We build level conveyors and packaging machines, and many driven shafts sit across the frame with little room beside them.
We need a right-angle AC gearmotor with a hollow output shaft that slides straight onto the machine's shaft.

1. Volume: 6,000 a year. Works cost: at most 190 dollars each, tooling included.
2. Output: at least 65 N m continuously, at 8.5 to 10.5 rpm. It starts against that load, and runs either way after a change of wiring.
3. Supply: single phase, 115 V, 60 Hz, through an M16 cable gland (EN 60423). Our panel brings the switch, fuse and overload protection.
4. Driven shaft: 1 in with a 1/4 in key (ANSI B17.1), at right angles to the motor. Side load up to 3.5 kN, acting at the outer face of the gear housing.
5. Fixing, either way: four M8 bolts on a rectangle 140 mm along the motor by 86 mm, with the output shaft midway across the 86 and 43 mm from the row away from the motor; or a torque arm held by four M6 screws, 10 mm deep, on an 82.5 mm circle round the shaft.
6. Size: at most 385 mm long, 190 mm high and 135 mm wide along the driven shaft. Mass: at most 9.5 kg.
7. Surroundings: indoors, up to 40 °C, with dust and oil mist. Any mounting position.
8. Life: 10,000 running hours without new lubricant.
9. Safety: a 12 mm test finger must not reach the fan or gears. Exposed metal is earthed.
10. It need not hold the load when switched off.
11. The maker is a drives works with turning, milling, grinding, gear cutting, heat treatment, coil winding, presses and assembly. Outside suppliers offer sand, gravity, die and investment castings, forgings, sintered parts, extrusions, sheet metal, weldments, plastics, rubber, coatings and catalogue parts.

# The design

**1. From 65 N m back to the motor**

At 9.3 rpm (0.974 rad/s), 65 N m is 63 W. I expect about 80% gear efficiency, so the motor must give 79 W. I take 93 W (1/8 hp). A four-pole motor at 1,674 rpm then gives 93 / 175 = 0.53 N m, and 180:1 brings it to 9.3 rpm. The gears must carry the motor's full rated torque, about 76 N m at the output, so I design for 76.8 N m. I rate the side load at 3.87 kN.

**2. Turning the corner without wasting the motor**

- A worm stage at about 55% efficiency would need 63 / 0.55 = 115 W. The stack would grow from 60 to about 74 mm and add some 0.7 kg, most of the mass margin.
- A bevel pair practically stops near 5:1 here and leaves 36:1. Two equal spur stages of 6:1 would need a last gear of 84 teeth, 53 mm in tip radius. The bolt beside it is 60.8 mm from the output axis and its boss takes 8.3 mm, so the gear would foul it.
- A hypoid pair gives 28/3 in one step. Its axes are offset by 10 mm, and the remaining 19.3:1 fits in two spur stages.

The pinion is cut on the end of the motor shaft: three starts, 9.5 mm across, lead 12.9 mm. It is cylindrical with constant lead, so rotor end play does not alter the mesh. Its thrust is about 2π × 0.53 / 0.0129 = 260 N at rated torque and some 360 N at starting, and it reverses with direction.

**3. Two spur stages between the bolts**

They have 14 and 54 teeth of module 1, then 14 and 70 of module 1.25. The last mesh carries 76.8 / 0.04375 = 1,755 N over 24 mm of face. With a Lewis factor of 0.3 that is 1,755 / (24 × 1.25 × 0.3) = 195 MPa at the root. Flank stress is nearer the limit, an estimated 1,000 MPa, so all gears and pinions are case-hardening steel 16MnCr5. Keys carry the torque from each gear to its shaft.

**4. A hollow shaft that takes the side load**

The C45 shaft has a 25.4 mm bore and runs in two 6008 bearings, 56 mm apart between centres. The load acts 24.5 mm outside the nearer one: 3.87 × 80.5 / 56 = 5.6 kN, plus 0.7 kN from the gear. At a catalogue rating of 17 kN, 6.3 kN gives about 35,000 hours. The output gear's keyseat lies opposite the bore keyway, so the two do not thin the same wall.

**5. A gear case that the motor leaves as a unit**

Case and cover are A380. Iron with the same walls would weigh 2.7 times as much. Sand casting has cheaper tools, but at 6,000 a year the cost aim favours die casting with its thin walls and cored holes. The case holds one bearing of each gear shaft and the cover the other; two dowels align them.

Four screws enter the motor's front shield from inside the case. The motor can therefore be built and tested alone. The price is that the gear train must come out before the motor does.

**6. A single-phase motor that starts loaded**

A shaded-pole motor at about 25% efficiency would draw 370 W. A switched start winding adds contacts that wear. I use a permanent capacitor of 30 µF, with main and auxiliary windings in 12 slots each. At 2.05 A the capacitor sees 2.05 / (2π × 60 × 30 µF) = 181 V, under its 370 V rating. The rotor cage is cast in A380, whose resistance raises starting torque to an estimated 1.4 times rated.

A plate clamps the front bearing's outer ring against pinion thrust. The rear bearing floats on a wave washer, which takes up thermal growth.

**7. Getting 107 W out of a closed motor**

The motor draws about 200 W and passes on 93. A smooth tube 101 mm across and 133 mm long has 0.042 m² of surface; at 10 W/m²K it would run some 250 K above the air. So the frame is a finned 6063 extrusion, and a fan with straight radial blades works in both directions. Its cover turns the air forward along the fins.

**8. Wiring and earth on top**

The terminal box holds capacitor, spring terminals and earth post. Gland and cable entry face the rear. Metal bosses pass through both rubber gaskets and set their squeeze from 1.5 to 1.2 mm. On box and frame, the seats under the toothed washers and feet are cut bare, because coating and anodising insulate. On the lid, the washers' teeth must bite through the coating.

**Making 6,000 a year**

- Case, cover, shields, box and lid: die cast and coated; all but the lid then have their seats and joints machined. They need draft and even walls.
- Frame: one extruded section, sawn, anodised and bored.
- Shafts and smaller gears: turned from bar or tube, cut, hardened and ground. The output gear is forged, with hollows beside its web.
- Hypoid pair: the ring gear's flanks are crowned, and both pieces are polished after hardening. This avoids lapping and keeping matched pairs.
- Cores: stamped from 0.5 mm electrical steel. The cage is cast through the rotor core, which is then ground.
- Fan and fan cover: moulded in PA6-GF30, 2 mm thick.
- Gaskets: die cut.
- Bought: bearings, lip seals, O-ring, keys, rings, shims, dowels, screws, capacitor, terminals and gland.

**Order of assembly**

1. Line and wind the stator, varnish it, shrink the frame over it and pin it.
2. Press the cast rotor core, then the rear bearing, on the motor shaft.
3. Clamp the front bearing in its shield. Add rotor, circlip, input seal, O-ring, stator, wave washer, rear shield and tie bolts.
4. Add fan, cover and terminal box; test the motor.
5. Screw the motor to the empty case from inside.
6. Lower the three built-up shafts in together. With the cover trial-fitted, pick the first shaft's shims for backlash and no end play.
7. Grease, close the cover and press in the output seals.

**Check against the brief**

1. Volume: suits the chosen tooling. Cost: not costed; die castings, the extruded frame and the unlapped hypoid pair serve it, but all must be priced against 190 dollars before tooling is ordered.
2. Speed: met, 9.3 rpm within 8.5 to 10.5. Torque: designed for 76.8 N m; efficiency, flank life and starting under load to be tested. Reversing: met, by swapping the auxiliary leads.
3. M16 entry: met, an M16 × 1.5 hole. Supply: single phase by design; the windings' turns and wire for 115 V, 60 Hz must still be worked out. There is no built-in protector, so the panel's overload relay is essential. The capacitor's 58 × 30 × 44 mm can must be confirmed with its supplier.
4. Shaft and key: met, with a 25.41 mm bore and a 6.35 mm keyway. Side load: met in the bearings, at 3.87 kN; the cast case under it is to be tested.
5. Both fixings: met, 140 × 86 mm with the shaft 43 mm from the far row, and four M6, 10 mm deep, on 82.5 mm. But the motor stands 5 to 11.3 mm proud of the bolt faces, so a side plate must end at the gear case or take 12 mm spacers; the buyer has yet to say which suits.
6. Size: met, 347 × 170 × 121 mm over bosses and screw heads, against 385 × 190 × 135 mm. Mass: reckoned at 8.6 kg against 9.5 kg; the copper is estimated, so the first unit must be weighed.
7. Heat at 40 °C, and sealing in every position: to be tested.
8. Life: the hardest-worked gear bearing, a 6200 on the second shaft, sees at most 1.34 kN at 46.5 rpm, about 20,000 hours. The motor's front 6202, under pinion thrust and preload, sees an estimated 0.65 kN equivalent load at 1,674 rpm, some 17,000 hours. Grease, seals and teeth: to be tested.
9. Finger: met; grille slots are 5.5 mm and the outlet gaps under 10 mm, against the finger's 12 mm, and the gears are closed in. Earth continuity: to be tested.
10. Holding: none. The drive coasts and must never be trusted with a hanging load.

design.py (build123d, millimetres) builds the pieces and their assembly, and ends with product, the parts list, where each made piece names the folder of its shop programs. Its other words: bodies: what moves as one, the first standing still; joins: how the copies of a body hold; joints: a tree, each at 0 in the pose drawn; flexible: thin and springy; couples: gears, screws, belts and cables; order: each copy with the way it comes from, and how far; show: about six seconds of the product at work; stands: false if it is held, hung or bolted down; mounted: what a wall, door or bench holds; in_place: wound, tied or threaded where it sits; yearly: how many are made in a year; spec: the ratings, loads, sizes and flows of such a product; harnesses: wires and cables with their ends, holds and runs, cut to length; fills: oil, gas, sand, potting or vacuum in a vessel, not drawn. Part 1 of 2:

FILE: design.py
"""Hypoid right-angle gearmotor: 115 V, 93 W capacitor motor, 180:1, hollow output shaft."""
from math import acos, atan2, cos, degrees, dist, hypot, radians, sin, sqrt, tan

from build123d import *


STOCK, SKIM, DRAFT, CORE_DRAFT, FORGE_DRAFT = 0.5, 0.3, 1, 2.5, 7
BREAK, EDGE, LEAD_IN, LEAD_ANGLE = 0.5, 0.3, 1, 30
PRESS, SHRINK_FIT, BEARING_FIT, FAN_FIT, RUBBER_FIT = 0.03, 0.1, 0.01, 0.08, 0.3
END_PLAY, SLIP, RELIEF, SHIM = 0.1, 0.01, 0.06, 0.5
CLEAR = {3: 3.4, 4: 4.5, 5: 5.5}

# Bought sizes: bore, outside, width (ISO 15 bearings, DIN 3760 seals, DIN 471 and 6799 rings, washers)
BEARINGS = {"6008": (40, 68, 15), "6200": (10, 30, 9), "6201-2RS": (12, 32, 10), "6202-2RS": (15, 35, 11)}
OUT_BRG, LAY_BRG, REAR_BRG, FRONT_BRG = BEARINGS.values()
OUT_SEAL, IN_SEAL = (40, 55, 7), (15, 30, 7)
SHAFT_RING, FAN_CLIP = (14.3, 18.7, 1), (7, 14, 0.9)
SEALING_RING, BOX_WASHER, LID_WASHER, COWL_WASHER = (5.2, 9, 1), (4.3, 8, 0.5), (3.2, 6, 0.4), (3.2, 7, 0.5)
EARTH_WASHER, SPRING_WASHER = (4.3, 9, 0.8), (4.3, 9, 0.5)
WAVE_WASHER = (26.5, 31.5, 0.4, 3)  # bore, outside, strip, free height
BIG_KEY, SMALL_KEY = (12, 8, 22, 5, 3.3), (5, 5, 12, 3, 2.3)  # DIN 6885 A: wide, high, long, depth in shaft, in hub

# Gear train, 28/3 x 54/14 x 70/14 = 180; z of its pieces runs from the motor's axis toward the cover, y downward
STARTS, RING_TEETH, OFFSET = 3, 28, 10
FIRST_PINION, SECOND_GEAR = (1, 14, 0.3, -21, -1), (1, 54, -0.3, -16, -3)  # module, teeth, shift, from, to
SECOND_PINION, OUTPUT_GEAR = (1.25, 14, 0.35, -3, 23), (1.25, 70, -0.35, -2, 22)
PRESSURE_ANGLE, BACKLASH = 20, 0.06
FIRST_CENTRES = FIRST_PINION[0] * (FIRST_PINION[1] + SECOND_GEAR[1]) / 2
SECOND_CENTRES = SECOND_PINION[0] * (SECOND_PINION[1] + OUTPUT_GEAR[1]) / 2
SECOND_ANGLE = -20
SECOND_AT = (SECOND_CENTRES * cos(radians(SECOND_ANGLE)), SECOND_CENTRES * sin(radians(SECOND_ANGLE)))
FIRST_AT = (SECOND_AT[0] + sqrt(FIRST_CENTRES**2 - (OFFSET - SECOND_AT[1]) ** 2), OFFSET)
RING_IN, RING_OUT, RING_WEB, RING_BACK, RING_HUB, PILOT_END = 17, 23, 10, 14, 24, 14.5
# The hypoid pinion is cylindrical and of constant lead, so that the rotor's end play does not change the mesh
TOE, PULL_OUT, RUN_OUT, SHANK_END, PINION_D = 14.5, 24, 2.5, 29, 9.5  # lengths from the ring gear's axis
LEAD, TOOTH_DEPTH, ROOT_WIDTH = 12.9, 2, 0.9
TOE_FLANK, HEEL_FLANK = 30, 20  # the sides of a gap lean unequally, so that both bear in spite of the offset
TIP_GAP, ROOT_ROUND, HYPOID_PLAY, CROWN = 0.3, 0.7, 0.16, 0.03
HUB_D, RING_SEAT, SECOND_SEAT, OUTPUT_SEAT, COLLAR, LAY_SHOULDER = 28, 17, 15, 42, 46, 15
OUTPUT_HUB, OUTPUT_RIM, OUTPUT_WEB = 57, 76, 9
RING_KEY_AT, SECOND_KEY_AT, OUTPUT_KEY_AT, NECK, CENTRE_HOLE = 17, -14, 11.5, (12, -2.5, 10, 1.5), 2.2
OUT_LOW, OUT_HIGH, LAY_LOW, LAY_HIGH = -17, 24, -21, 27  # bearing shoulders
BORE, KEYWAY, KEYWAY_TO = 25.425, 6.35, 15.6  # ANSI B17.1: 1 in shaft, 1/4 in key; the gear's fit closes the bore to 25.41

# Gear case and cover; z runs from the motor's axis to the lug ring, y upward
FACE, FRONT, FLOOR, JOINT, BACK = 49, 36, 32, -25.5, -36
HALF, CASE_END, WALL, END_WALL, GASKET = 50.8, 107, 3.5, 5, 0.5
COVER_FACE = JOINT - GASKET
BEVEL, BEVEL_DROP, BAND, GROOVES, GROOVE = 10, 3, 18, (-26, -17.5, 17.5, 26), 4.5
CORNERS, BOSS_D, BOLT_HOLE = [(x, y) for x in (-43, 97) for y in (-43, 43)], 16.5, 9  # ISO 273 clearance for M8
LUG_RING, LUG_CIRCLE, LUG_W, LUG_THREAD, LUG_DEPTH = 66, 82.5, 16, 6, 10  # ISO 261 M6, for a flange or torque arm
SEAL_FLOOR, SEAL_STOP = FACE - SKIM - OUT_SEAL[2], 50
RIB_Y, RIB_FACE, RIB_CUT, RIB_CUTTER, PAD_AT, PAD_D = 25, 96.5, 19, 12.7, 45.3, 9
COVER_SCREWS = [(x, side * y) for x, y in ((-PAD_AT, RIB_Y), (-25, PAD_AT), (27, PAD_AT), (78, PAD_AT), (101, RIB_Y)) for side in (-1, 1)]
DOWELS, DOWEL, DOWEL_TIGHT, DOWEL_SLIP, DOWEL_DEPTH = [(70, PAD_AT), (35, -PAD_AT)], (4, 12), 3.98, 4.02, 7.5
# The motor's screws go in from inside the gear case, so that it is built, tested and changed as a unit
SHIELD_PITCH, NOSE_D, THREAD_DEPTH = 21, 40, 11
SHIELD_SCREWS = [(x - 14, y) for x in (0, SHIELD_PITCH) for y in (-RIB_Y, RIB_Y)]
# Bearing pockets, in which the outer rings slide by hand: place, diameter, mouth, floor
SECOND_POCKET, FIRST_POCKET = [(x, -y) for x, y in (SECOND_AT, FIRST_AT)]
WAY_IN = LAY_BRG[1] + 2  # to the second pocket, past the output bearing's boss
CASE_SEATS = [(at, b[1] + SLIP, -z, b[2] + shim - z)
              for at, b, z, shim in (((0, 0), OUT_BRG, OUT_LOW, 0), (SECOND_POCKET, LAY_BRG, LAY_LOW, 0), (FIRST_POCKET, LAY_BRG, LAY_LOW, SHIM))]
# The hypoid thrusts the first shaft toward the cover in both directions of running, so that shaft has no end play
COVER_SEATS = [(at, b[1] + SLIP, COVER_FACE, -z - b[2] - SHIM - play) for at, b, z, play in (
    ((0, 0), OUT_BRG, OUT_HIGH, END_PLAY), (SECOND_POCKET, LAY_BRG, LAY_HIGH, END_PLAY), (FIRST_POCKET, LAY_BRG, LAY_HIGH, 0))]
COVER_BOSS = COVER_SEATS[1][3] - 4  # the two small bearing bosses end level

# Motor; z of its pieces runs from the frame's front face toward the fan
FRAME_X, FRAME_L, FLATS, CORNER_FLATS = 116, 133, 108, 124
TUBE_D, SIDE_BAND, RIB_W, FIN_T, FINS = 101, 28, 10, 2.4, (18, 26.5, 35)
STATOR_D, REAR_BORE = 95, 94  # the step between them stops the stator
TIE_CIRCLE, TIE_BOLT_L, FLANGE_T, SPIGOT_H, SPIGOT_PLAY = 111, 145, 6, 3, 0.04  # bolts and spigots
SHIELD_SEAT = CASE_END - FRAME_X
NOSE_END, SHIELD_WEB, SHIELD_BOSS = SHIELD_SEAT - 6, SHIELD_SEAT + 4, 7.5
FRONT_BRG_Z, SEAL_Z, SHOULDER_D = 0, -10, 27
PLATE_Z, PLATE, PLATE_SCREWS = FRONT_BRG_Z + FRONT_BRG[2], (30, 42, 2.28), [(-22.5, 0), (22.5, 0)]
FRONT_HUB = PLATE_Z - 0.2  # the outer ring stands proud, so that the plate clamps it
O_RING, O_GROOVE = (37.5, 1.5), (37.6, 2.15, SHIELD_SEAT - 4)  # groove: root, width, start
REAR_BRG_Z, WAVE_H, REAR_HUB, PAD_H = -3, 2, 12, 8  # from the frame's rear face
STACK, STACK_Z, STATOR_BORE, AIR_GAP, ROTOR_SEAT = 60, 67, 55, 0.3, 17
STATOR_PIN = (3, 10)  # holds the core when the hot frame eases its grip
SLOTS, SLOT_IN, SLOT_ROUND, TOOTH, SLOT_MOUTH = 24, 28.5, 37, 3.4, 2
LINER, WEDGE_ROUND, WEDGE_END, CUFF = 0.25, 30.25, 33, 3
MAIN_ENDS, AUX_ENDS, KNUCKLE = (40.8, 45, CUFF, 18), (28.7, 40.4, 13, 22), 9  # end turns: inner and outer radius, from, to
BARS, SKEW, BRIDGE, ROTOR_STOCK, END_RING = 30, 15, 0.3, 0.25, (17.5, 27.1, 6)
FAN_Z, FAN_D, FAN_H, FAN_HUB, FAN_SEAT, FAN_FLAT, BLADES, PLASTIC = 14, 92, 22, 12, 9, 3.6, 9, 2
COWL, COWL_CORNERS, COWL_L, COWL_DRAFT, COWL_SCREW = 115, 131, 46, 3, (14, 4)

# Terminal box; z runs from the frame's top
BOX_X, BOX_W, BOX_R, BOX_UNDER, BOX_TOP, BOX_WALL = 230.5, 75.5, 4, 4.5, 52.2, 2.5
BOX_FLOOR = BOX_UNDER + BOX_WALL
FOOT, LEAD_AT, LEAD_HOLE, SHORT_THREAD = (35, 29), (0, 5), 10, 8.5
RUBBER, SQUEEZED, FOOT_BOSS, LID_BOSS = 1.5, 1.2, 7, 6  # bosses pass through both soft gaskets and set their squeeze
# Earth: post, screw seats, feet and the frame's spots under them are cut after coating, and toothed washers bite in
EARTH_AT, EARTH_TOP, SPOT, SCREW_SEAT = (-29.5, 12), 31, 8.5, SQUEEZED + BOX_WALL - SKIM
BOX_SCREWS = [(x, y) for x in (-10.2, 10.2) for y in (-7, 7)]
LID_SCREWS = [(x, y) for x in (-32.5, 32.5) for y in (-32.5, 32.5)]
LID_T, LID_FIELD, LID_GROOVES = 2.5, 1.5, (-21.5, -15, 15, 21.5)
STRIP_AT, STRIP, POLE_PITCH, POST_TOP = (0, 21), (30, 16, 14), 10, 17
STRIP_SCREWS, TAB_AT = [(-20, 21), (20, 21)], (24, 9)
CAPACITOR_AT, CAPACITOR = (0, -13.5), (58, 30, 44)
GLAND, GLAND_Y, GLAND_Z = 16, 16, 40  # in the rear wall, so that the supply runs along the strip

AXIS = COWL / 2
GEARBOX = Location(Plane.XZ.shift_origin((0, 0, AXIS)))
TRAIN = GEARBOX * Rot(180, 0, 0)
MOTOR = Pos(FRAME_X, 0, AXIS) * Location(Plane.YZ)
CORE, REAR, BOX = MOTOR * Pos(0, 0, STACK_Z), MOTOR * Pos(0, 0, FRAME_L), Pos(BOX_X, 0, AXIS + FLATS / 2)
ON_BASE, FLIP, MOTOR_FACE = (Align.CENTER, Align.CENTER, Align.MIN), Rot(180, 0, 0), Pos(CASE_END, 0, 0) * Rot(0, 90, 0)


def slope(angle):
    return tan(radians(angle))


def polar(r, angle):
    return r * cos(radians(angle)), r * sin(radians(angle))


LUGS = [polar(LUG_CIRCLE / 2, a) for a in range(0, 360, 90)]
TIE_BOLTS = [polar(TIE_CIRCLE / 2, a) for a in range(45, 360, 90)]
COWL_SCREWS = [Rot(0, 0, a) * Pos(COWL / 2 - COWL_SCREW[1] * slope(COWL_DRAFT), side * COWL_SCREW[0], COWL_SCREW[1]) * Rot(0, 90 - COWL_DRAFT, 0)
               for a in (0, 180) for side in (-1, 1)]
PIN_SEAT = Pos(0, -FLATS / 2, 0) * Rot(90, 0, 0)
STATOR_TURN = Rot(0, 0, 180 / SLOTS)  # a tooth lies under the pin
GLAND_SEAT = Pos(BOX_W / 2 - (BOX_TOP - GLAND_Z) * slope(DRAFT), GLAND_Y, GLAND_Z) * Rot(0, 90 + DRAFT, 0)


# ---------------------------------------------------------------- shared features

def turned(profile):
    with BuildPart() as part:
        with BuildSketch(Plane.XZ):
            Polygon(*profile, align=None)
        revolve(axis=Axis.Z)
    return part.part


def ring(bore, d, z0, z1):
    return turned([(bore / 2, z0), (d / 2, z0), (d / 2, z1), (bore / 2, z1)])


def washer(size):
    return ring(size[0], size[1], 0, size[2])


def seat_profile(d, mouth, floor):
    """A bore for a bearing or seal, with its lead-in."""
    return [(d / 2 + LEAD_IN * slope(LEAD_ANGLE), mouth), (d / 2, mouth + (LEAD_IN if floor > mouth else -LEAD_IN)), (d / 2, floor)]


def seat_bore(d, mouth, floor):
    return blank(seat_profile(d, mouth, floor))


def drafted(d, tip, root, angle=CORE_DRAFT, radius=0):
    """A cast boss or core pin, d across at its tip."""
    with BuildPart() as part:
        add(turned([(0, tip), (d / 2, tip), (d / 2 + abs(tip - root) * slope(angle), root), (0, root)]))
        if radius:
            fillet(part.edges().filter_by(GeomType.CIRCLE).sort_by(SortBy.RADIUS)[0], radius)
    return part.part


def tapered(outline, root, tip, angle, radius=0):
    """A cast wall or core that has the outline at its root and draft toward its tip."""
    way = (0, 0, 1 if tip > root else -1)
    with BuildPart() as part:
        extrude(Pos(0, 0, root) * outline, abs(tip - root), way)
        draft([f for f in part.faces() if abs(f.normal_at().Z) < 0.5], Plane((0, 0, root), z_dir=way), angle)
        if radius:
            fillet(part.edges().group_by(Axis((0, 0, 0), way))[-1], radius)
    return part.part


def tap_drill(d, depth):
    """Core diameter and drilled depth of a blind ISO coarse thread."""
    pitch = {3: 0.5, 4: 0.7, 5: 0.8, 6: 1}[d]
    return d - pitch, depth + 2 * pitch


def drilled(d, depth):
    return turned([(0, 0), (d / 2, 0), (d / 2, -depth), (0, -depth - d / 2 * slope(31))])


def tapped(d, depth):
    return drilled(*tap_drill(d, depth)) + ring(0, d, -depth, 0.5)


def stepped(start, steps):
    """Outline of a shaft from (diameter, end) steps: outer corners are broken, and slight steps are ramps."""
    points, sizes = [], [0, *(d for d, _ in steps), 0]
    for before, (d, end), after in zip(sizes, steps, sizes[2:]):
        points += [(d / 2 - EDGE, start), (d / 2, start + EDGE)] if d > before + 2 * EDGE else [(d / 2, start + BREAK * (d > before))]
        points += [(d / 2, end - EDGE), (d / 2 - EDGE, end)] if d > after + 2 * EDGE else [(d / 2, end - BREAK * (d > after))]
        start = end
    return points


def blank(outline, bore=0):
    z0, z1, r = outline[0][1], outline[-1][1], bore / 2
    return turned(outline + ([(r + BREAK, z1), (r, z1 - BREAK), (r, z0 + BREAK), (r + BREAK, z0)] if bore else [(0, z1), (0, z0)]))


def tip_d(gear):
    return gear[0] * (gear[1] + 2 + 2 * gear[2])


def tooth_gaps(gear):
    """The involute gaps of a spur gear, with a tooth on +x."""
    module, teeth, shift, z0, z1 = gear
    base, tip = module * teeth / 2 * cos(radians(PRESSURE_ANGLE)), tip_d(gear) / 2
    root = tip - 2.25 * module

    def half_gap(r):
        roll = acos(min(base / r, 1))
        thick = (2 * shift * slope(PRESSURE_ANGLE) - BACKLASH / module) / teeth + slope(PRESSURE_ANGLE) - radians(PRESSURE_ANGLE)
        return 90 / teeth - degrees(thick - tan(roll) + roll)

    flank = [polar(r, half_gap(r)) for r in (root + module * h for h in (0.3, 0.7, 1.2, 1.8, 2.4))]
    foot = polar(root, half_gap(root + 0.3 * module) - degrees(0.2 * module / root))
    with BuildPart() as gaps:
        with BuildSketch(mode=Mode.PRIVATE) as gap:
            with BuildLine():
                Polyline((foot[0], 0), foot, flank[0])
                Spline(flank)
                Line(flank[-1], (tip + module, 0))
                mirror(about=Plane.XZ)
            make_face()
        with BuildSketch(Plane.XY.offset(z0)):
            with PolarLocations(0, teeth, 180 / teeth):
                add(gap.sketch)
        extrude(amount=z1 - z0, dir=(0, 0, 1))
    return gaps.part


def make_key(key):
    with BuildPart() as part:
        with BuildSketch(Plane.YZ):
            SlotOverall(key[2], key[0], rotation=90)
        extrude(amount=key[1])
    return part.part


def key_place(key, seat, z):
    return Pos(seat / 2 - key[3], 0, z)


def keyway(width, to):
    with BuildPart() as way:
        Box(to, width, 2 * FACE, align=(Align.MIN, Align.CENTER, Align.CENTER))
    return way.part


def octagon(flats, corner_flats, radius):
    with BuildSketch() as outline:
        Rectangle(flats, flats)
        Rectangle(corner_flats, corner_flats, rotation=45, mode=Mode.INTERSECT)
        fillet(outline.vertices(), radius)
    return outline.sketch


def case_outline(end, inset=0):
    with BuildSketch() as outline:
        with Locations((inset - HALF, 0)):
            Rectangle(end + HALF - inset, 2 * (HALF - inset), align=(Align.MIN, Align.CENTER))
    return outline.sketch


def gear_room(pad=PAD_D):
    """The inside of case and cover at their joint; each dowel shares a pad with the screw beside it."""
    with BuildSketch() as room:
        add(case_outline(CASE_END - END_WALL, WALL))
        with Locations(CORNERS):
            Circle(BOSS_D / 2 - 0.5, mode=Mode.SUBTRACT)
        with Locations(COVER_SCREWS[:-2]):
            Circle(pad / 2, mode=Mode.SUBTRACT)
        for dowel in DOWELS:
            screw = min(COVER_SCREWS, key=lambda at: dist(at, dowel))
            with Locations((Vector(dowel) + Vector(screw)) / 2):
                SlotCenterToCenter(dist(dowel, screw), pad, mode=Mode.SUBTRACT)
        with Locations(COVER_SCREWS[-2:]):
            RectangleRounded(pad + SKIM, pad, 1, mode=Mode.SUBTRACT)
        walls = [v for v in room.vertices() if max(abs(v.Y), -v.X) > HALF - WALL - 0.01 or v.X > CASE_END - END_WALL - 0.01]
        fillet(walls, 1.5)
    return room.sketch


# ---------------------------------------------------------------- gear case

def motor_face_cores():
    """What a slide cores from the motor face: the spigot bore, the screw holes, and the ribs behind them."""
    with BuildSketch() as outline, Locations((-SHIELD_PITCH / 2, 0)):
        SlotOverall(11, 5)
    pocket = tapered(outline.sketch, 2, RIB_FACE + 2 - CASE_END, CORE_DRAFT)
    with BuildPart() as cores, Locations(MOTOR_FACE):
        add(drafted(NOSE_D - 3, -END_WALL - 2, 2))
        with Locations(SHIELD_SCREWS):
            add(drafted(CLEAR[5] - 1.5, RIB_FACE + 1 - CASE_END, 2))
            add(pocket)
    return cores.part


def case_casting():
    parting, top, end = JOINT - STOCK, FACE + STOCK, CASE_END + 1.3
    with BuildPart() as case:
        add(tapered(case_outline(end), parting, FRONT - BEVEL_DROP, DRAFT))
        loft([case.faces().sort_by(Axis.Z)[-1], Pos(0, 0, FRONT) * case_outline(CASE_END - 1, BEVEL).face()])
        with BuildSketch(Plane.XY.offset(FLOOR)) as lugs:
            Circle(LUG_RING / 2 + 0.5)
            for angle in (0, 90):
                SlotCenterToCenter(LUG_CIRCLE, LUG_W + 0.7, rotation=angle)
            fillet([v for v in lugs.vertices() if hypot(v.X, v.Y) < LUG_RING / 2 + 1], 4)
        extrude(amount=top - FLOOR, taper=1.5)
        with BuildSketch(Plane.XY.offset(FRONT)):
            with Locations([(0, y) for y in GROOVES]):
                Rectangle(CASE_END - 2, GROOVE, align=(Align.MIN, Align.CENTER))
        extrude(amount=-1.2, taper=40, mode=Mode.SUBTRACT)
        with BuildSketch(Plane.XY.offset(FRONT)):
            Rectangle(CASE_END - 2, BAND, align=(Align.MIN, Align.CENTER))
        extrude(amount=0.8, taper=40)
        add(turned([(0, FLOOR), (LUG_RING / 2 + 2, FLOOR), (LUG_RING / 2 + 1.8, FRONT), (LUG_RING / 2, FRONT + 2), (0, FRONT + 2)]))
        with Locations(CORNERS):
            add(drafted(BOSS_D, top, parting, 0.7))
        add(tapered(gear_room(), parting, FLOOR, DRAFT, 0.4), mode=Mode.SUBTRACT)
        for at, d, mouth, floor in CASE_SEATS:
            add(Pos(at) * drafted(d + 2 * WALL, mouth, FLOOR + 1))
        for at, d, mouth, floor in CASE_SEATS:
            add(Pos(at) * drafted(d - 1.8, floor - STOCK, -OUT_LOW - 1, 2), mode=Mode.SUBTRACT)
        with Locations(SECOND_POCKET, FIRST_POCKET):
            add(drafted(LAY_BRG[1] - 7, FLOOR, -LAY_LOW), mode=Mode.SUBTRACT)
        add(drafted(OUT_SEAL[1] - 1.6, SEAL_FLOOR + STOCK, top, 2), mode=Mode.SUBTRACT)
        add(drafted(SEAL_STOP, SEAL_FLOOR + STOCK, FLOOR, 4), mode=Mode.SUBTRACT)
        add(drafted(OUT_SEAL[1] + 4.5, SEAL_FLOOR - 2, FLOOR - 1, 4), mode=Mode.SUBTRACT)
        with BuildSketch(mode=Mode.PRIVATE) as saver:  # cores out each lug's root from within
            SlotArc(Edge.make_circle(31, start_angle=82, end_angle=98), 3.8)
        with PolarLocations(0, len(LUGS)):
            add(tapered(saver.sketch, FLOOR - 1, FACE - WALL, 2), mode=Mode.SUBTRACT)
        with Locations(LUGS):
            add(drafted(LUG_THREAD - 2.4, FACE - LUG_DEPTH - 2, top, 2), mode=Mode.SUBTRACT)
        with Locations(CORNERS):
            for root in (parting, top):
                add(drafted(BOLT_HOLE - 2.4, (parting + top) / 2, root, 1.5), mode=Mode.SUBTRACT)
        with Locations(COVER_SCREWS):
            add(drafted(3.2, JOINT + THREAD_DEPTH + 1, parting, 1.5), mode=Mode.SUBTRACT)
        add(motor_face_cores(), mode=Mode.SUBTRACT)
    return case.part


def make_gear_case():
    with BuildPart() as case:
        add(case_casting())
        split(bisect_by=Plane.YZ.offset(CASE_END), keep=Keep.BOTTOM)
        split(bisect_by=Plane.XY.offset(FACE), keep=Keep.BOTTOM)
        split(bisect_by=Plane.XY.offset(JOINT))
        for at, d, mouth, floor in CASE_SEATS:
            add(Pos(at) * seat_bore(d, mouth, floor), mode=Mode.SUBTRACT)
        add(Pos(SECOND_POCKET) * ring(0, WAY_IN, JOINT, -LAY_LOW), mode=Mode.SUBTRACT)
        add(seat_bore(OUT_SEAL[1], FACE, SEAL_FLOOR), mode=Mode.SUBTRACT)
        with BuildSketch(Plane.XY.offset(RIB_CUT)), Locations([(RIB_FACE - RIB_CUTTER / 2, y) for y in (-RIB_Y, RIB_Y)]):
            SlotCenterToCenter(PAD_D, RIB_CUTTER, rotation=90)  # seats for the sealing rings
        extrude(amount=JOINT - RIB_CUT, mode=Mode.SUBTRACT)
        with Locations([(*at, FACE) for at in CORNERS]):
            CounterSinkHole(BOLT_HOLE / 2, BOLT_HOLE / 2 + BREAK, counter_sink_angle=90)
        with Locations([(*at, FACE) for at in LUGS]):
            add(tapped(LUG_THREAD, LUG_DEPTH), mode=Mode.SUBTRACT)
            CounterSinkHole(LUG_THREAD / 2, LUG_THREAD / 2 + 1, 2, counter_sink_angle=90)
        with Locations([Pos(*at, JOINT) * FLIP for at in COVER_SCREWS]):
            add(tapped(5, THREAD_DEPTH), mode=Mode.SUBTRACT)
        with Locations([Pos(*at, JOINT) * FLIP for at in DOWELS]):
            add(drilled(DOWEL_TIGHT, DOWEL_DEPTH), mode=Mode.SUBTRACT)
        with Locations(MOTOR_FACE):
            CounterSinkHole(NOSE_D / 2, NOSE_D / 2 + 1, END_WALL + 2, counter_sink_angle=90)
            with Locations(SHIELD_SCREWS):
                Hole(CLEAR[5] / 2, CASE_END - RIB_FACE)
    return case.part


def cover_casting():
    parting, top = COVER_FACE + STOCK, -FACE - STOCK
    with BuildPart() as cover:
        with BuildSketch(mode=Mode.PRIVATE) as outline:
            add(case_outline(CASE_END - 0.5))
            fillet(outline.vertices(), 7)
        add(tapered(outline.sketch, parting, BACK, 1.5, 0.8))
        with Locations(CORNERS):
            add(drafted(BOSS_D + 0.5, top, parting, 1.5))
        add(tapered(gear_room(), parting, BACK + WALL, 3, 1), mode=Mode.SUBTRACT)
        for at, d, _, floor in COVER_SEATS:
            add(Pos(at) * drafted(d + 2 * WALL, parting, BACK + 1))
            add(Pos(at) * drafted(d + 2 * WALL, min(floor - 4, COVER_BOSS), BACK + 1))
        add(drafted(LUG_RING - 2, top, BACK))
        for at, d, _, floor in COVER_SEATS:
            add(Pos(at) * drafted(d - 1.8, floor + STOCK, parting, 2), mode=Mode.SUBTRACT)
        for at, d, _, floor in COVER_SEATS[1:]:
            add(Pos(at) * drafted(d - 7, floor - 1, parting), mode=Mode.SUBTRACT)
        add(drafted(OUT_SEAL[1] - 1.6, -SEAL_FLOOR - STOCK, top), mode=Mode.SUBTRACT)
        add(drafted(SEAL_STOP, -SEAL_FLOOR - STOCK, BACK, 4), mode=Mode.SUBTRACT)
        with Locations(CORNERS):
            add(drafted(BOLT_HOLE - 2.2, top, parting, 2), mode=Mode.SUBTRACT)
        with Locations(COVER_SCREWS + DOWELS):
            add(drafted(DOWEL[0] - 1.3, COVER_FACE - DOWEL_DEPTH, parting), mode=Mode.SUBTRACT)
    return cover.part


def make_case_cover():
    with BuildPart() as cover:
        add(cover_casting())
        split(bisect_by=Plane.XY.offset(COVER_FACE), keep=Keep.BOTTOM)
        split(bisect_by=Plane.XY.offset(-FACE))
        for at, d, mouth, floor in COVER_SEATS:
            add(Pos(at) * seat_bore(d, mouth, floor), mode=Mode.SUBTRACT)
        add(seat_bore(OUT_SEAL[1], -FACE, -SEAL_FLOOR), mode=Mode.SUBTRACT)
        with Locations(CORNERS):
            Hole(BOLT_HOLE / 2)
        with Locations(COVER_SCREWS):
            Hole(CLEAR[5] / 2)
        with Locations([(*at, COVER_FACE) for at in DOWELS]):
            add(drilled(DOWEL_SLIP, DOWEL_DEPTH), mode=Mode.SUBTRACT)
    return cover.part


def make_cover_gasket():
    with BuildPart() as gasket:
        with BuildSketch() as outline:
            add(case_outline(CASE_END - 0.3, -0.2))
            fillet(outline.vertices(), 7)
            add(gear_room(pad=11.5), mode=Mode.SUBTRACT)
            for places, d in ((CORNERS, BOLT_HOLE), (COVER_SCREWS, 5.2), (DOWELS, 4.2)):
                with Locations(places):
                    Circle(d / 2, mode=Mode.SUBTRACT)
        extrude(amount=GASKET)
    return gasket.part


# ---------------------------------------------------------------- shafts and gears

LAY_D, OUT_D = LAY_BRG[0] + BEARING_FIT, OUT_BRG[0] + BEARING_FIT
FRONT_D, REAR_D = FRONT_BRG[0] + BEARING_FIT, REAR_BRG[0] + BEARING_FIT
OUT_TRACK, IN_TRACK = OUT_SEAL[0] - RELIEF, IN_SEAL[0] - RELIEF  # the bearings pass over the seal tracks without touching
PILOT_D = RING_SEAT - RELIEF  # the ring gear finds its key before the press begins
LAY_START, LAY_END, CROSSING = LAY_LOW - LAY_BRG[2], LAY_HIGH + LAY_BRG[2], FIRST_AT[0] - FRAME_X
FAN_START, CLIP_Z, CIRCLIP_Z, CLIP_GROOVE = FRAME_L + FAN_Z, FRAME_L + FAN_Z + FAN_HUB, FRONT_BRG_Z - SHAFT_RING[2], 1.1
LIP_START, LIP_CONE = 37, 3.2  # DIN 3760 lead-in for the output seals' lips
PINION_ROOT = PINION_D / 2 - TOOTH_DEPTH
RING_TIP, RING_FOOT = PINION_ROOT + TIP_GAP, PINION_D / 2  # the ring gear's round roots lie beyond the foot
HOLLOW_SHAFT = [(LIP_START / 2, -FACE), (OUT_TRACK / 2, LIP_CONE - FACE),
                *stepped(-FACE, [(OUT_TRACK, OUT_LOW - OUT_BRG[2]), (OUT_D, OUT_LOW), (COLLAR, OUTPUT_GEAR[3]), (OUTPUT_SEAT + PRESS, OUT_HIGH - 0.5),
                                 (OUT_D, OUT_HIGH + OUT_BRG[2]), (OUT_TRACK, FACE)])[2:-2],
                (OUT_TRACK / 2, FACE - LIP_CONE), (LIP_START / 2, FACE)]
SECOND_SHAFT = stepped(LAY_START, [(LAY_D, LAY_LOW), (SECOND_SEAT + PRESS, SECOND_PINION[3]), (tip_d(SECOND_PINION), SECOND_PINION[4]),
                                   (LAY_SHOULDER, LAY_HIGH), (LAY_D, LAY_END)])
FIRST_SHAFT = stepped(LAY_START, [(LAY_D, LAY_LOW), (tip_d(FIRST_PINION), FIRST_PINION[4]), (PILOT_D, PILOT_END), (RING_SEAT + PRESS, RING_HUB),
                                  (RING_SEAT + 4, LAY_HIGH - 1), (LAY_SHOULDER, LAY_HIGH), (LAY_D, LAY_END)])
MOTOR_SHAFT = [*stepped(CROSSING + TOE, [(PINION_D, SEAL_Z)])[:2], (PINION_D / 2, CROSSING + SHANK_END), (IN_TRACK / 2, SEAL_Z),
               *stepped(SEAL_Z, [(IN_TRACK, FRONT_BRG_Z), (FRONT_D, PLATE_Z), (20, STACK_Z - STACK / 2), (ROTOR_SEAT + PRESS, STACK_Z + STACK / 2 + 1),
                                 (ROTOR_SEAT - 0.2, FRAME_L + REAR_BRG_Z), (REAR_D, FAN_START), (FAN_SEAT + FAN_FIT, CLIP_Z + 4)])[2:]]
OUTPUT_BLANK = stepped(OUTPUT_GEAR[3], [(tip_d(OUTPUT_GEAR), OUTPUT_GEAR[4]), (COLLAR + 2, OUT_HIGH)])
SECOND_BLANK = stepped(LAY_LOW + 1.5, [(HUB_D - 2, SECOND_GEAR[3]), (tip_d(SECOND_GEAR), SECOND_GEAR[4])])
RING_BLANK = [(RING_IN, RING_WEB), (RING_IN, RING_TIP), *stepped(RING_TIP, [(2 * RING_OUT, RING_BACK), (HUB_D, RING_HUB)])]
OUTPUT_KEY = Rot(0, 0, 180) * key_place(BIG_KEY, OUTPUT_SEAT, OUTPUT_KEY_AT)
SECOND_KEY, RING_KEY = key_place(SMALL_KEY, SECOND_SEAT, SECOND_KEY_AT), key_place(SMALL_KEY, RING_SEAT, RING_KEY_AT)


def make_hollow_shaft():
    with BuildPart() as shaft:
        add(blank(HOLLOW_SHAFT, BORE))
        add(keyway(KEYWAY, KEYWAY_TO), mode=Mode.SUBTRACT)
        add(OUTPUT_KEY * make_key(BIG_KEY), mode=Mode.SUBTRACT)
    return shaft.part


def centre_hole():
    return turned([(0, 0), (CENTRE_HOLE * slope(30), 0), (0, -CENTRE_HOLE)])


def pinion_shaft(outline, pinion, key_at):
    with BuildPart() as shaft:
        add(blank(outline))
        with Locations(Pos(0, 0, LAY_END), Pos(0, 0, LAY_START) * FLIP):
            add(centre_hole(), mode=Mode.SUBTRACT)
        add(tooth_gaps(pinion), mode=Mode.SUBTRACT)
        add(key_at * make_key(SMALL_KEY), mode=Mode.SUBTRACT)
    return shaft.part


def make_first_shaft():
    d, start, end, radius = NECK
    with BuildPart() as shaft:
        add(pinion_shaft(FIRST_SHAFT, FIRST_PINION, RING_KEY))
        with BuildSketch(Plane.XZ), Locations((d / 2, start)):  # run-out for the hob
            RectangleRounded(d, end - start, radius, align=Align.MIN)
        revolve(axis=Axis.Z, mode=Mode.SUBTRACT)
    return shaft.part


def make_second_shaft():
    return pinion_shaft(SECOND_SHAFT, SECOND_PINION, SECOND_KEY)


def keyed_gear(outline, bore, key, gaps):
    with BuildPart() as gear:
        add(blank(outline, bore))
        add(keyway(key[0], bore / 2 + key[4]), mode=Mode.SUBTRACT)
        add(gaps, mode=Mode.SUBTRACT)
    return gear.part


def web_recesses():
    """The forged hollows between the output gear's hub and rim, about its middle plane."""
    face = (OUTPUT_GEAR[4] - OUTPUT_GEAR[3]) / 2
    with BuildPart() as recesses:
        with BuildSketch(Plane.XZ) as section:
            Polygon([(d / 2 + side * (z - face) * slope(FORGE_DRAFT), z) for d, side, z in (
                (OUTPUT_HUB, -1, OUTPUT_WEB / 2), (OUTPUT_RIM, 1, OUTPUT_WEB / 2), (OUTPUT_RIM, 1, face + 5), (OUTPUT_HUB, -1, face + 5))], align=None)
            fillet(section.vertices().group_by(Axis.Y)[0], 3.5)
        revolve(axis=Axis.Z)
        mirror(about=Plane.XY)
    return recesses.part


def make_output_gear():
    with BuildPart() as gear:
        add(keyed_gear(OUTPUT_BLANK, OUTPUT_SEAT, BIG_KEY, tooth_gaps(OUTPUT_GEAR)))
        add(Pos(0, 0, sum(OUTPUT_GEAR[3:]) / 2) * web_recesses(), mode=Mode.SUBTRACT)
    return gear.part


def make_second_gear():
    return keyed_gear(SECOND_BLANK, SECOND_SEAT, SMALL_KEY, tooth_gaps(SECOND_GEAR))


def ring_gap(r, z):
    """The angles between which a pinion tooth sweeps the ring gear at radius r and height z, eased toward toe and heel."""
    play = HYPOID_PLAY + CROWN * ((2 * r - RING_IN - RING_OUT) / (RING_OUT - RING_IN)) ** 2
    half, angles = (ROOT_WIDTH - play) / 2, []
    for step in range(-700, 0):
        x, y = polar(r, step / 10)
        height = hypot(y + OFFSET, z) - PINION_ROOT
        if height <= TOOTH_DEPTH + TIP_GAP:
            for groove in (x - half - height * slope(HEEL_FLANK), x + half + height * slope(TOE_FLANK) - LEAD / STARTS):
                pinion_turn = 180 - degrees(atan2(y + OFFSET, z)) - 360 * (groove - TOE) / LEAD
                angles.append(step / 10 + pinion_turn * STARTS / RING_TEETH)
    return min(angles), max(angles)


def ring_flank(r, middle, side):
    """One flank from foot to tip, where the plane that touches radius r at the angle middle cuts it."""
    points = []
    for z in (RING_FOOT - (TOOTH_DEPTH - TIP_GAP / 2) * k / 4 for k in range(5)):
        across = 0
        for _ in range(4):
            across = r * slope(ring_gap(hypot(r, across), z)[side] - middle)
        points.append((across, z))
    return points


def make_ring_gear():
    with BuildPart() as gap:
        for r in (RING_IN - 0.4 + (RING_OUT - RING_IN + 0.8) * k / 6 for k in range(7)):
            middle, root = sum(ring_gap(r, RING_FOOT)) / 2, RING_FOOT + ROOT_ROUND
            with BuildSketch(Plane((*polar(r, middle), 0), x_dir=(*polar(1, middle + 90), 0), z_dir=(*polar(1, middle), 0))):
                with BuildLine():
                    flanks = [Spline(ring_flank(r, middle, side)) for side in (0, 1)]
                    for flank in flanks:
                        Bezier(flank @ 0, (0.85 * (flank @ 0).X, root), (0, root))
                    Line(flanks[0] @ 1, flanks[1] @ 1)
                make_face()
        loft()
    return keyed_gear(RING_BLANK, RING_SEAT, SMALL_KEY, [Rot(0, 0, 360 * k / RING_TEETH) * gap.part for k in range(RING_TEETH)])


def pinion_gap():
    """One right-hand gap, which pulls out of the shank behind the mesh."""
    high, half = TOOTH_DEPTH + TIP_GAP, ROOT_WIDTH / 2
    with BuildPart() as gap:
        for start, end in ((TOE - 2, PULL_OUT), (PULL_OUT, PULL_OUT + RUN_OUT)):
            for x in (start + (end - start) * k / 16 for k in range(17)):
                root, angle = PINION_ROOT + max(x - PULL_OUT, 0), 360 * (x - TOE) / LEAD
                with BuildSketch(Plane((*polar(root, angle), CROSSING + x), x_dir=(*polar(1, angle), 0), z_dir=(*polar(1, angle - 90), 0))):
                    Polygon((0, -half), (high, -half - high * slope(TOE_FLANK)), (high, half + high * slope(HEEL_FLANK)), (0, half), align=None)
            loft()
    return gap.part


def make_motor_shaft():
    gap = pinion_gap()
    with BuildPart() as shaft:
        add(blank(MOTOR_SHAFT))
        add(Pos(0, 0, MOTOR_SHAFT[-1][1]) * centre_hole(), mode=Mode.SUBTRACT)
        for clip, z in ((SHAFT_RING, CIRCLIP_Z), (FAN_CLIP, CLIP_Z)):
            add(ring(clip[0], 20, z, z + CLIP_GROOVE), mode=Mode.SUBTRACT)
        with Locations((FAN_FLAT, 0, FAN_START)):
            Box(FAN_SEAT, FAN_SEAT, FAN_H, align=(Align.MIN, Align.CENTER, Align.MIN), mode=Mode.SUBTRACT)
        for k in range(STARTS):
            add(Rot(0, 0, 360 * k / STARTS) * gap, mode=Mode.SUBTRACT)
    return shaft.part


# ---------------------------------------------------------------- motor housing

def frame_section(bore):
    with BuildSketch() as section:
        Circle(TUBE_D / 2)
        for angle in (0, 90):
            RectangleRounded(FLATS, SIDE_BAND, 0.8, rotation=angle)
            RectangleRounded(CORNER_FLATS, RIB_W, 0.8, rotation=angle + 45)
            for y, length in zip(FINS, (FLATS, FLATS, FLATS - 2)):
                with Locations(polar(y, angle + 90), polar(y, angle - 90)):
                    SlotOverall(length, FIN_T, rotation=angle)
        fillet([v for v in section.vertices() if abs(hypot(v.X, v.Y) - TUBE_D / 2) < 0.01], 0.8)
        Circle(bore / 2, mode=Mode.SUBTRACT)
        with Locations(TIE_BOLTS):
            Circle(2.5, mode=Mode.SUBTRACT)
    return section.sketch


def make_frame():
    with BuildPart() as frame:
        extrude(frame_section(REAR_BORE), FRAME_L)
        add(seat_bore(STATOR_D, 0, STACK_Z + STACK / 2), mode=Mode.SUBTRACT)
        add(seat_bore(REAR_BORE, FRAME_L, STACK_Z), mode=Mode.SUBTRACT)
        with Locations(Pos(0, 0, STACK_Z) * PIN_SEAT):
            Hole(STATOR_PIN[0] / 2, STATOR_PIN[1])
        with Locations(MOTOR.inverse() * BOX):
            with Locations(LEAD_AT):
                CounterSinkHole(LEAD_HOLE / 2, LEAD_HOLE / 2 + BREAK, 10, counter_sink_angle=90)
            with Locations(BOX_SCREWS):
                CounterBoreHole(2, SPOT / 2, SKIM, 10)
    return frame.part


def front_shield_casting():
    with BuildPart() as shield:
        add(tapered(octagon(FLATS + 0.5, CORNER_FLATS + 1, 2), SKIM, -FLANGE_T, 2))
        for z, across, up in ((-FLANGE_T, 84, 106), (SHIELD_SEAT - SKIM, 2 * FRONT - 1, 2 * HALF - 1)):
            with BuildSketch(Plane.XY.offset(z)) as pedestal:
                Rectangle(across, up)
                chamfer(pedestal.vertices(), (across + up) / 2 - 84)
        loft()
        add(drafted(NOSE_D + 2 * STOCK, NOSE_END - STOCK, SHIELD_SEAT))
        add(drafted(STATOR_D + 2 * STOCK, SPIGOT_H, 0))
        add(drafted(STATOR_D - 2 * WALL, -2.5, SPIGOT_H, 4, 1), mode=Mode.SUBTRACT)
        add(drafted(73, SHIELD_WEB, 0, 30, 1), mode=Mode.SUBTRACT)
        with BuildSketch(mode=Mode.PRIVATE) as pocket:  # cores out the pedestal's corners
            SlotArc(Edge.make_circle(TUBE_D / 2 + 2, start_angle=-6, end_angle=6), 4.2)
        with Locations([Rot(0, 0, side + angle) for side in (-90, 90) for angle in (-31, 31)]):
            add(tapered(pocket.sketch, 2 * STOCK, SHIELD_WEB, 3), mode=Mode.SUBTRACT)
        add(drafted(FRONT_BRG[1] + 8, FRONT_HUB + STOCK, SHIELD_WEB))
        with Locations(SHIELD_SCREWS):
            add(drafted(PAD_D, SHIELD_BOSS, SHIELD_WEB))
            add(drafted(3.2, SHIELD_SEAT + THREAD_DEPTH - 1, SHIELD_SEAT - STOCK), mode=Mode.SUBTRACT)
        with Locations(PLATE_SCREWS):
            add(drafted(8, FRONT_HUB + STOCK, SHIELD_WEB))
            add(drafted(2.5, SHIELD_WEB + WALL, FRONT_HUB + STOCK, 1.5), mode=Mode.SUBTRACT)
        add(drafted(FRONT_BRG[1] - 1.8, FRONT_BRG_Z + STOCK, FRONT_HUB + STOCK, 2), mode=Mode.SUBTRACT)
        add(drafted(IN_SEAL[1] - 1.6, SEAL_Z + IN_SEAL[2] - STOCK, NOSE_END - STOCK), mode=Mode.SUBTRACT)
        add(drafted(SHOULDER_D - 1.4, SHIELD_WEB, FRONT_BRG_Z + 1), mode=Mode.SUBTRACT)
    return shield.part


def make_front_shield():
    nose, spigot = (NOSE_D - SPIGOT_PLAY) / 2, (STATOR_D - SPIGOT_PLAY) / 2
    with BuildPart() as shield:
        add(front_shield_casting())
        add(blank([(nose - BREAK, NOSE_END), (nose, NOSE_END + BREAK), (nose, SHIELD_SEAT), (FLATS, SHIELD_SEAT), (FLATS, 0), (spigot, 0),
                   (spigot, SPIGOT_H - BREAK), (spigot - 1, SPIGOT_H + BREAK), (spigot - 1, FRONT_HUB)]), mode=Mode.INTERSECT)
        Hole(SHOULDER_D / 2)
        add(seat_bore(FRONT_BRG[1], FRONT_HUB, FRONT_BRG_Z), mode=Mode.SUBTRACT)
        add(seat_bore(IN_SEAL[1], NOSE_END, SEAL_Z + IN_SEAL[2]), mode=Mode.SUBTRACT)
        add(ring(O_GROOVE[0], NOSE_D, O_GROOVE[2], O_GROOVE[2] + O_GROOVE[1]), mode=Mode.SUBTRACT)
        with Locations([Pos(*at, SHIELD_SEAT) * FLIP for at in SHIELD_SCREWS]):
            add(tapped(5, THREAD_DEPTH), mode=Mode.SUBTRACT)
        with Locations([(*at, FRONT_HUB) for at in PLATE_SCREWS]):
            add(tapped(4, THREAD_DEPTH), mode=Mode.SUBTRACT)
        with Locations(TIE_BOLTS):
            Hole(2)
    return shield.part


def make_bearing_plate():
    with BuildPart() as plate:
        with BuildSketch() as outline:
            Circle(PLATE[1] / 2)
            SlotCenterToCenter(dist(*PLATE_SCREWS), 12)
            fillet([v for v in outline.vertices() if hypot(v.X, v.Y) < PLATE[1] / 2 + 0.1], 3)
            Circle(PLATE[0] / 2, mode=Mode.SUBTRACT)
            with Locations(PLATE_SCREWS):
                Circle(CLEAR[4] / 2, mode=Mode.SUBTRACT)
        extrude(amount=PLATE[2])
    return plate.part


POCKET_END, SHAFT_HOLE = REAR_BRG_Z + REAR_BRG[2] + WAVE_H, 13


def rear_shield_casting():
    with BuildPart() as shield:
        with BuildSketch(Plane.XY.offset(-STOCK)) as plate:
            Circle(TUBE_D / 2)
            for angle in (45, 135):
                SlotCenterToCenter(TIE_CIRCLE, RIB_W + 1, rotation=angle)
            fillet([v for v in plate.vertices() if hypot(v.X, v.Y) < TUBE_D / 2 + 0.1 and abs(v.Y) > 1], 2)
        extrude(amount=FLANGE_T + STOCK, taper=2)
        with BuildSketch(Plane.XY.offset(-STOCK)):
            with GridLocations(COWL - 2 * PLASTIC - 12, 2 * COWL_SCREW[0], 2, 2):
                RectangleRounded(12, 8, 1)
        extrude(amount=PAD_H + STOCK, taper=COWL_DRAFT)
        add(drafted(REAR_BORE + 2 * STOCK, -SPIGOT_H, 0))
        add(drafted(REAR_BORE - 2 * WALL, FLANGE_T - 3, -SPIGOT_H, 4, 1.5), mode=Mode.SUBTRACT)
        add(drafted(REAR_BRG[1] + 8, REAR_BRG_Z - 1 - STOCK, FLANGE_T - 1))
        add(drafted(REAR_BRG[1] + 8, REAR_HUB, FLANGE_T - 1))
        add(drafted(REAR_BRG[1] - 1.8, POCKET_END - STOCK, REAR_BRG_Z - 2), mode=Mode.SUBTRACT)
        add(drafted(SHAFT_HOLE, REAR_HUB, 0, 4), mode=Mode.SUBTRACT)
    return shield.part


def make_rear_shield():
    spigot = (REAR_BORE - SPIGOT_PLAY) / 2
    with BuildPart() as shield:
        add(rear_shield_casting())
        add(blank([(spigot - 1, REAR_BRG_Z - 1), (spigot - 1, -SPIGOT_H - BREAK), (spigot, BREAK - SPIGOT_H), (spigot, 0), (FLATS, 0), (FLATS, FAN_Z)]),
            mode=Mode.INTERSECT)
        add(seat_bore(REAR_BRG[1] + 2 * SLIP, REAR_BRG_Z - 1, POCKET_END), mode=Mode.SUBTRACT)
        with Locations(TIE_BOLTS):
            Hole(CLEAR[4] / 2)
        with Locations([place * Pos(0, 0, -PLASTIC) for place in COWL_SCREWS]):
            add(tapped(3, SHORT_THREAD), mode=Mode.SUBTRACT)
    return shield.part


def make_fan():
    with BuildPart() as fan:
        Cylinder(FAN_D / 2, PLASTIC, align=ON_BASE)
        with BuildSketch():
            with PolarLocations(FAN_D / 4 + 2, BLADES):
                Rectangle(FAN_D / 2 - 6, PLASTIC)
        extrude(amount=FAN_H, taper=0.7)
        add(turned([(0, FAN_HUB / 2), (12, FAN_HUB / 2), (30, FAN_H), (0, FAN_H)]), mode=Mode.SUBTRACT)
        add(drafted(FAN_SEAT + 5, FAN_HUB, 0, DRAFT))
        with BuildSketch():
            Circle(FAN_SEAT / 2)
            split(bisect_by=Plane.YZ.offset(FAN_FLAT), keep=Keep.BOTTOM)
        extrude(amount=FAN_H, mode=Mode.SUBTRACT)
        add(blank([(FAN_SEAT / 2 + EDGE, 0), (FAN_SEAT / 2, 4), (FAN_FLAT - EDGE, 5)]), mode=Mode.SUBTRACT)
    return fan.part


def cowl_body(inset):
    with BuildPart() as body:
        extrude(octagon(COWL - 2 * inset, COWL_CORNERS - 2 * inset, 9 - inset), COWL_L - inset, taper=COWL_DRAFT)
        fillet(body.edges().group_by(Axis.Z)[-1], 3.5 - inset)
    return body.part


def cowl_moulding():
    with BuildPart() as cover:
        add(cowl_body(0))
        add(cowl_body(PLASTIC), mode=Mode.SUBTRACT)
        with BuildSketch(Plane.XY.offset(COWL_L)):  # grille
            for r in (44, 36, 28, 20):
                Circle(r)
                Circle(r - 5.5, mode=Mode.SUBTRACT)
            for angle in range(0, 180, 45):
                Rectangle(COWL, 6, rotation=angle, mode=Mode.SUBTRACT)
        extrude(amount=-PLASTIC, mode=Mode.SUBTRACT)
    return cover.part


def make_fan_cover():
    with BuildPart() as cover:
        add(cowl_moulding())
        with Locations(COWL_SCREWS):
            Hole(CLEAR[3] / 2, 2 * PLASTIC)
    return cover.part


# ---------------------------------------------------------------- stator and rotor

def slot_half(x, inset=0):
    return x * slope(180 / SLOTS) - (TOOTH / 2 + inset) / cos(radians(180 / SLOTS))


def slot(inset=0, start=SLOT_IN, end=SLOT_ROUND):
    """A stator slot on +x, between parallel-sided teeth: square at start, round beyond end."""
    end += inset * sin(radians(180 / SLOTS))
    with BuildSketch() as outline:
        with BuildLine():
            sides = Polyline([(x, side * slot_half(x, inset)) for x, side in ((end, 1), (start, 1), (start, -1), (end, -1))])
            TangentArc(sides @ 1, sides @ 0, tangent=sides % 1)
        make_face()
    return outline.sketch


def stator_stack():
    with BuildPart() as core:
        with BuildSketch():
            Circle((STATOR_D + SHRINK_FIT) / 2)
            Circle(STATOR_BORE / 2, mode=Mode.SUBTRACT)
            with PolarLocations(0, SLOTS):
                add(slot(), mode=Mode.SUBTRACT)
            with PolarLocations(STATOR_BORE / 2, SLOTS):
                Rectangle(4, SLOT_MOUTH, mode=Mode.SUBTRACT)
        extrude(amount=STACK / 2, both=True)
    return core.part


def make_stator_core():
    with BuildPart() as core:
        add(stator_stack())
        with Locations(STATOR_TURN.inverse() * PIN_SEAT):
            Hole(STATOR_PIN[0] / 2, STATOR_PIN[1] + 0.5)
    return core.part


def make_slot_liner():
    with BuildPart() as liner:
        with BuildSketch():
            add(slot())
            add(slot(LINER), mode=Mode.SUBTRACT)
        extrude(amount=STACK / 2 + CUFF, both=True)
    return liner.part


def make_slot_wedge():
    """A channel under the slot's mouth, whose legs lap inside the liner."""
    with BuildPart() as wedge:
        with BuildSketch():
            add(slot(LINER, WEDGE_END, WEDGE_ROUND))
            add(slot(2 * LINER, WEDGE_END, WEDGE_ROUND), mode=Mode.SUBTRACT)
        extrude(amount=STACK / 2 + CUFF, both=True)
    return wedge.part


def coil_side(end=SLOT_ROUND):
    with BuildSketch() as side:
        add(slot(LINER, WEDGE_END, end))
        add(slot(2 * LINER, WEDGE_END, WEDGE_ROUND))
    return side.sketch


def winding(ends, first_slot):
    """Four poles of three slots each, and the laced end turns, as the room that the wire fills."""
    inner, outer, start, reach = ends
    belts = [Rot(0, 0, 90 * pole + (first_slot + k) * 360 / SLOTS) for pole in range(4) for k in range(3)]
    with BuildPart() as coils:
        add(ring(2 * inner, 2 * outer, STACK / 2 + start, STACK / 2 + reach))
        fillet(coils.edges().group_by(Axis.Z)[-1], 2)
        with BuildSketch():
            with Locations(belts):
                add(coil_side())
        extrude(amount=STACK / 2 + start)
        if inner > SLOT_ROUND:
            with BuildSketch(Plane.XY.offset(STACK / 2 + start)):
                with Locations(belts):
                    add(coil_side(inner))
            extrude(amount=KNUCKLE)
        mirror(about=Plane.XY)
    return coils.part


def make_main_winding():
    return winding(MAIN_ENDS, -1)


def make_auxiliary_winding():
    return winding(AUX_ENDS, 2)


def make_phase_paper():
    """A band inside the main end turns, with a hood over each pole's coils where they cross the auxiliary ones."""
    outer, hood = MAIN_ENDS[0], 45
    with BuildPart() as paper:
        add(ring(2 * (outer - LINER), 2 * outer, 0, MAIN_ENDS[3] - CUFF))
        for inset, mode in ((0, Mode.ADD), (LINER, Mode.SUBTRACT)):
            angle = hood - 2 * degrees(inset / SLOT_IN)
            with BuildSketch(*[Plane.XZ.rotated((0, 0, pole - angle / 2)) for pole in range(0, 360, 90)]), Locations((SLOT_IN - inset, 0)):
                Rectangle(outer - SLOT_IN + 2 * inset, KNUCKLE + LINER - inset, align=Align.MIN)
            revolve(axis=Axis.Z, revolution_arc=angle, mode=mode)
    return paper.part


def rotor_bars():
    top = STATOR_BORE / 2 - AIR_GAP - BRIDGE
    with BuildPart() as bar:
        with BuildSketch(Plane.XY.offset(-STACK / 2), mode=Mode.PRIVATE) as section:
            Polygon((19.2, -0.7), (top - 1.2, -1.35), (top, -0.3), (top, 0.3), (top - 1.2, 1.35), (19.2, 0.7), align=None)
        add(Solid.extrude_linear_with_rotation(section.sketch.face(), (0, 0, 0), (0, 0, STACK), SKEW))
    return [Rot(0, 0, 360 * k / BARS) * bar.part for k in range(BARS)]


def make_rotor_core(bore_stock=0, stock=0):
    with BuildPart() as core:
        add(ring(ROTOR_SEAT - 2 * bore_stock, STATOR_BORE - 2 * AIR_GAP + 2 * stock, -STACK / 2, STACK / 2))
        add(rotor_bars(), mode=Mode.SUBTRACT)
    return core.part


def end_rings():
    inner, outer, high = END_RING
    with BuildPart() as rings:
        add(Pos(0, 0, STACK / 2) * turned([(inner, 0), (outer, 0), (outer - 0.08, high), (inner + 0.4, high)]))
        mirror(about=Plane.XY)
    return rings.part


def make_rotor_cage():
    """The alloy's high resistance gives a starting torque of about 1.4 times the rated one, at 7% slip."""
    with BuildPart() as cage:
        add(end_rings())
        add(rotor_bars())
    return cage.part

# ---------------------------------------------------------------- terminal box

POSTS = [*STRIP_SCREWS, TAB_AT]


def pad_outline(length, width, inset=0):
    with BuildSketch() as outline:
        RectangleRounded(length - 2 * inset, width - 2 * inset, BOX_R - inset)
    return outline.sketch


def box_room(wall, pad):
    with BuildSketch() as room:
        Rectangle(BOX_W - 2 * wall, BOX_W - 2 * wall)
        with GridLocations(BOX_W, BOX_W, 2, 2):
            Rectangle(2 * pad, 2 * pad, mode=Mode.SUBTRACT)
        fillet(room.vertices(), 3)
    return room.sketch


def box_casting():
    with BuildPart() as box:
        add(tapered(pad_outline(BOX_W, BOX_W), BOX_TOP + SKIM, BOX_UNDER, DRAFT))
        fillet(box.edges().group_by(Axis.Z)[0], 1.5)
        add(tapered(pad_outline(*FOOT), BOX_UNDER, SQUEEZED, CORE_DRAFT))
        with Locations(BOX_SCREWS):
            add(drafted(FOOT_BOSS, -2 * SKIM, SQUEEZED))
        gland_pad = Pos(BOX_W / 2, GLAND_Y + 4) * tapered(pad_outline(14, 2 * GLAND), BOX_UNDER, BOX_TOP + 1, DRAFT)
        add(tapered(box_room(BOX_WALL - 0.3, 9.3), BOX_TOP + SKIM, BOX_FLOOR, 1.4, 1) - gland_pad, mode=Mode.SUBTRACT)
        add(tapered(pad_outline(*FOOT, inset=BOX_WALL), BOX_FLOOR, SQUEEZED + BOX_WALL, 4, 0.5), mode=Mode.SUBTRACT)
        with BuildSketch(mode=Mode.PRIVATE) as post, Locations((EARTH_AT[0] - 1, EARTH_AT[1])):
            RectangleRounded(11.6, 9.4, 1)
        add(tapered(post.sketch, BOX_FLOOR, EARTH_TOP + SKIM, 1.4))
        with Locations(POSTS):
            add(drafted(8, POST_TOP, BOX_FLOOR))
    return box.part


def make_terminal_box():
    with BuildPart() as box:
        add(box_casting())
        split(bisect_by=Plane.XY.offset(-SKIM))
        split(bisect_by=Plane.XY.offset(BOX_TOP), keep=Keep.BOTTOM)
        add(Pos(EARTH_AT) * ring(0, EARTH_WASHER[1] + 1, EARTH_TOP, BOX_TOP), mode=Mode.SUBTRACT)
        with Locations(LEAD_AT):
            Hole(LEAD_HOLE / 2)
        with Locations(BOX_SCREWS):
            Hole(CLEAR[4] / 2)
            add(ring(0, SPOT, SCREW_SEAT, BOX_FLOOR), mode=Mode.SUBTRACT)
        with Locations([(*at, BOX_TOP) for at in LID_SCREWS]):
            add(tapped(3, SHORT_THREAD), mode=Mode.SUBTRACT)
        with Locations([(*EARTH_AT, EARTH_TOP), *((*at, POST_TOP) for at in POSTS)]):
            add(tapped(4, SHORT_THREAD), mode=Mode.SUBTRACT)
        with Locations(GLAND_SEAT):  # M16 x 1.5, EN 60423
            Hole(GLAND / 2, 8)
    return box.part


def make_box_lid():
    with BuildPart() as lid:
        with BuildSketch():
            RectangleRounded(BOX_W, BOX_W, BOX_R)
        extrude(amount=LID_T, taper=3)
        add(tapered(box_room(1, 9.5), LID_T, LID_T + LID_FIELD, 15))
        with BuildSketch(Plane.XY.offset(LID_T + LID_FIELD)):
            with Locations([(0, y) for y in LID_GROOVES]):
                Rectangle(BOX_W, 3)
        extrude(amount=-1.2, taper=20, mode=Mode.SUBTRACT)
        add(tapered(box_room(4.5, 13), 0, 1, 15), mode=Mode.SUBTRACT)
        with Locations(LID_SCREWS):
            add(drafted(LID_BOSS, -SQUEEZED, 0))
            add(drafted(CLEAR[3], LID_T, -SQUEEZED), mode=Mode.SUBTRACT)
    return lid.part
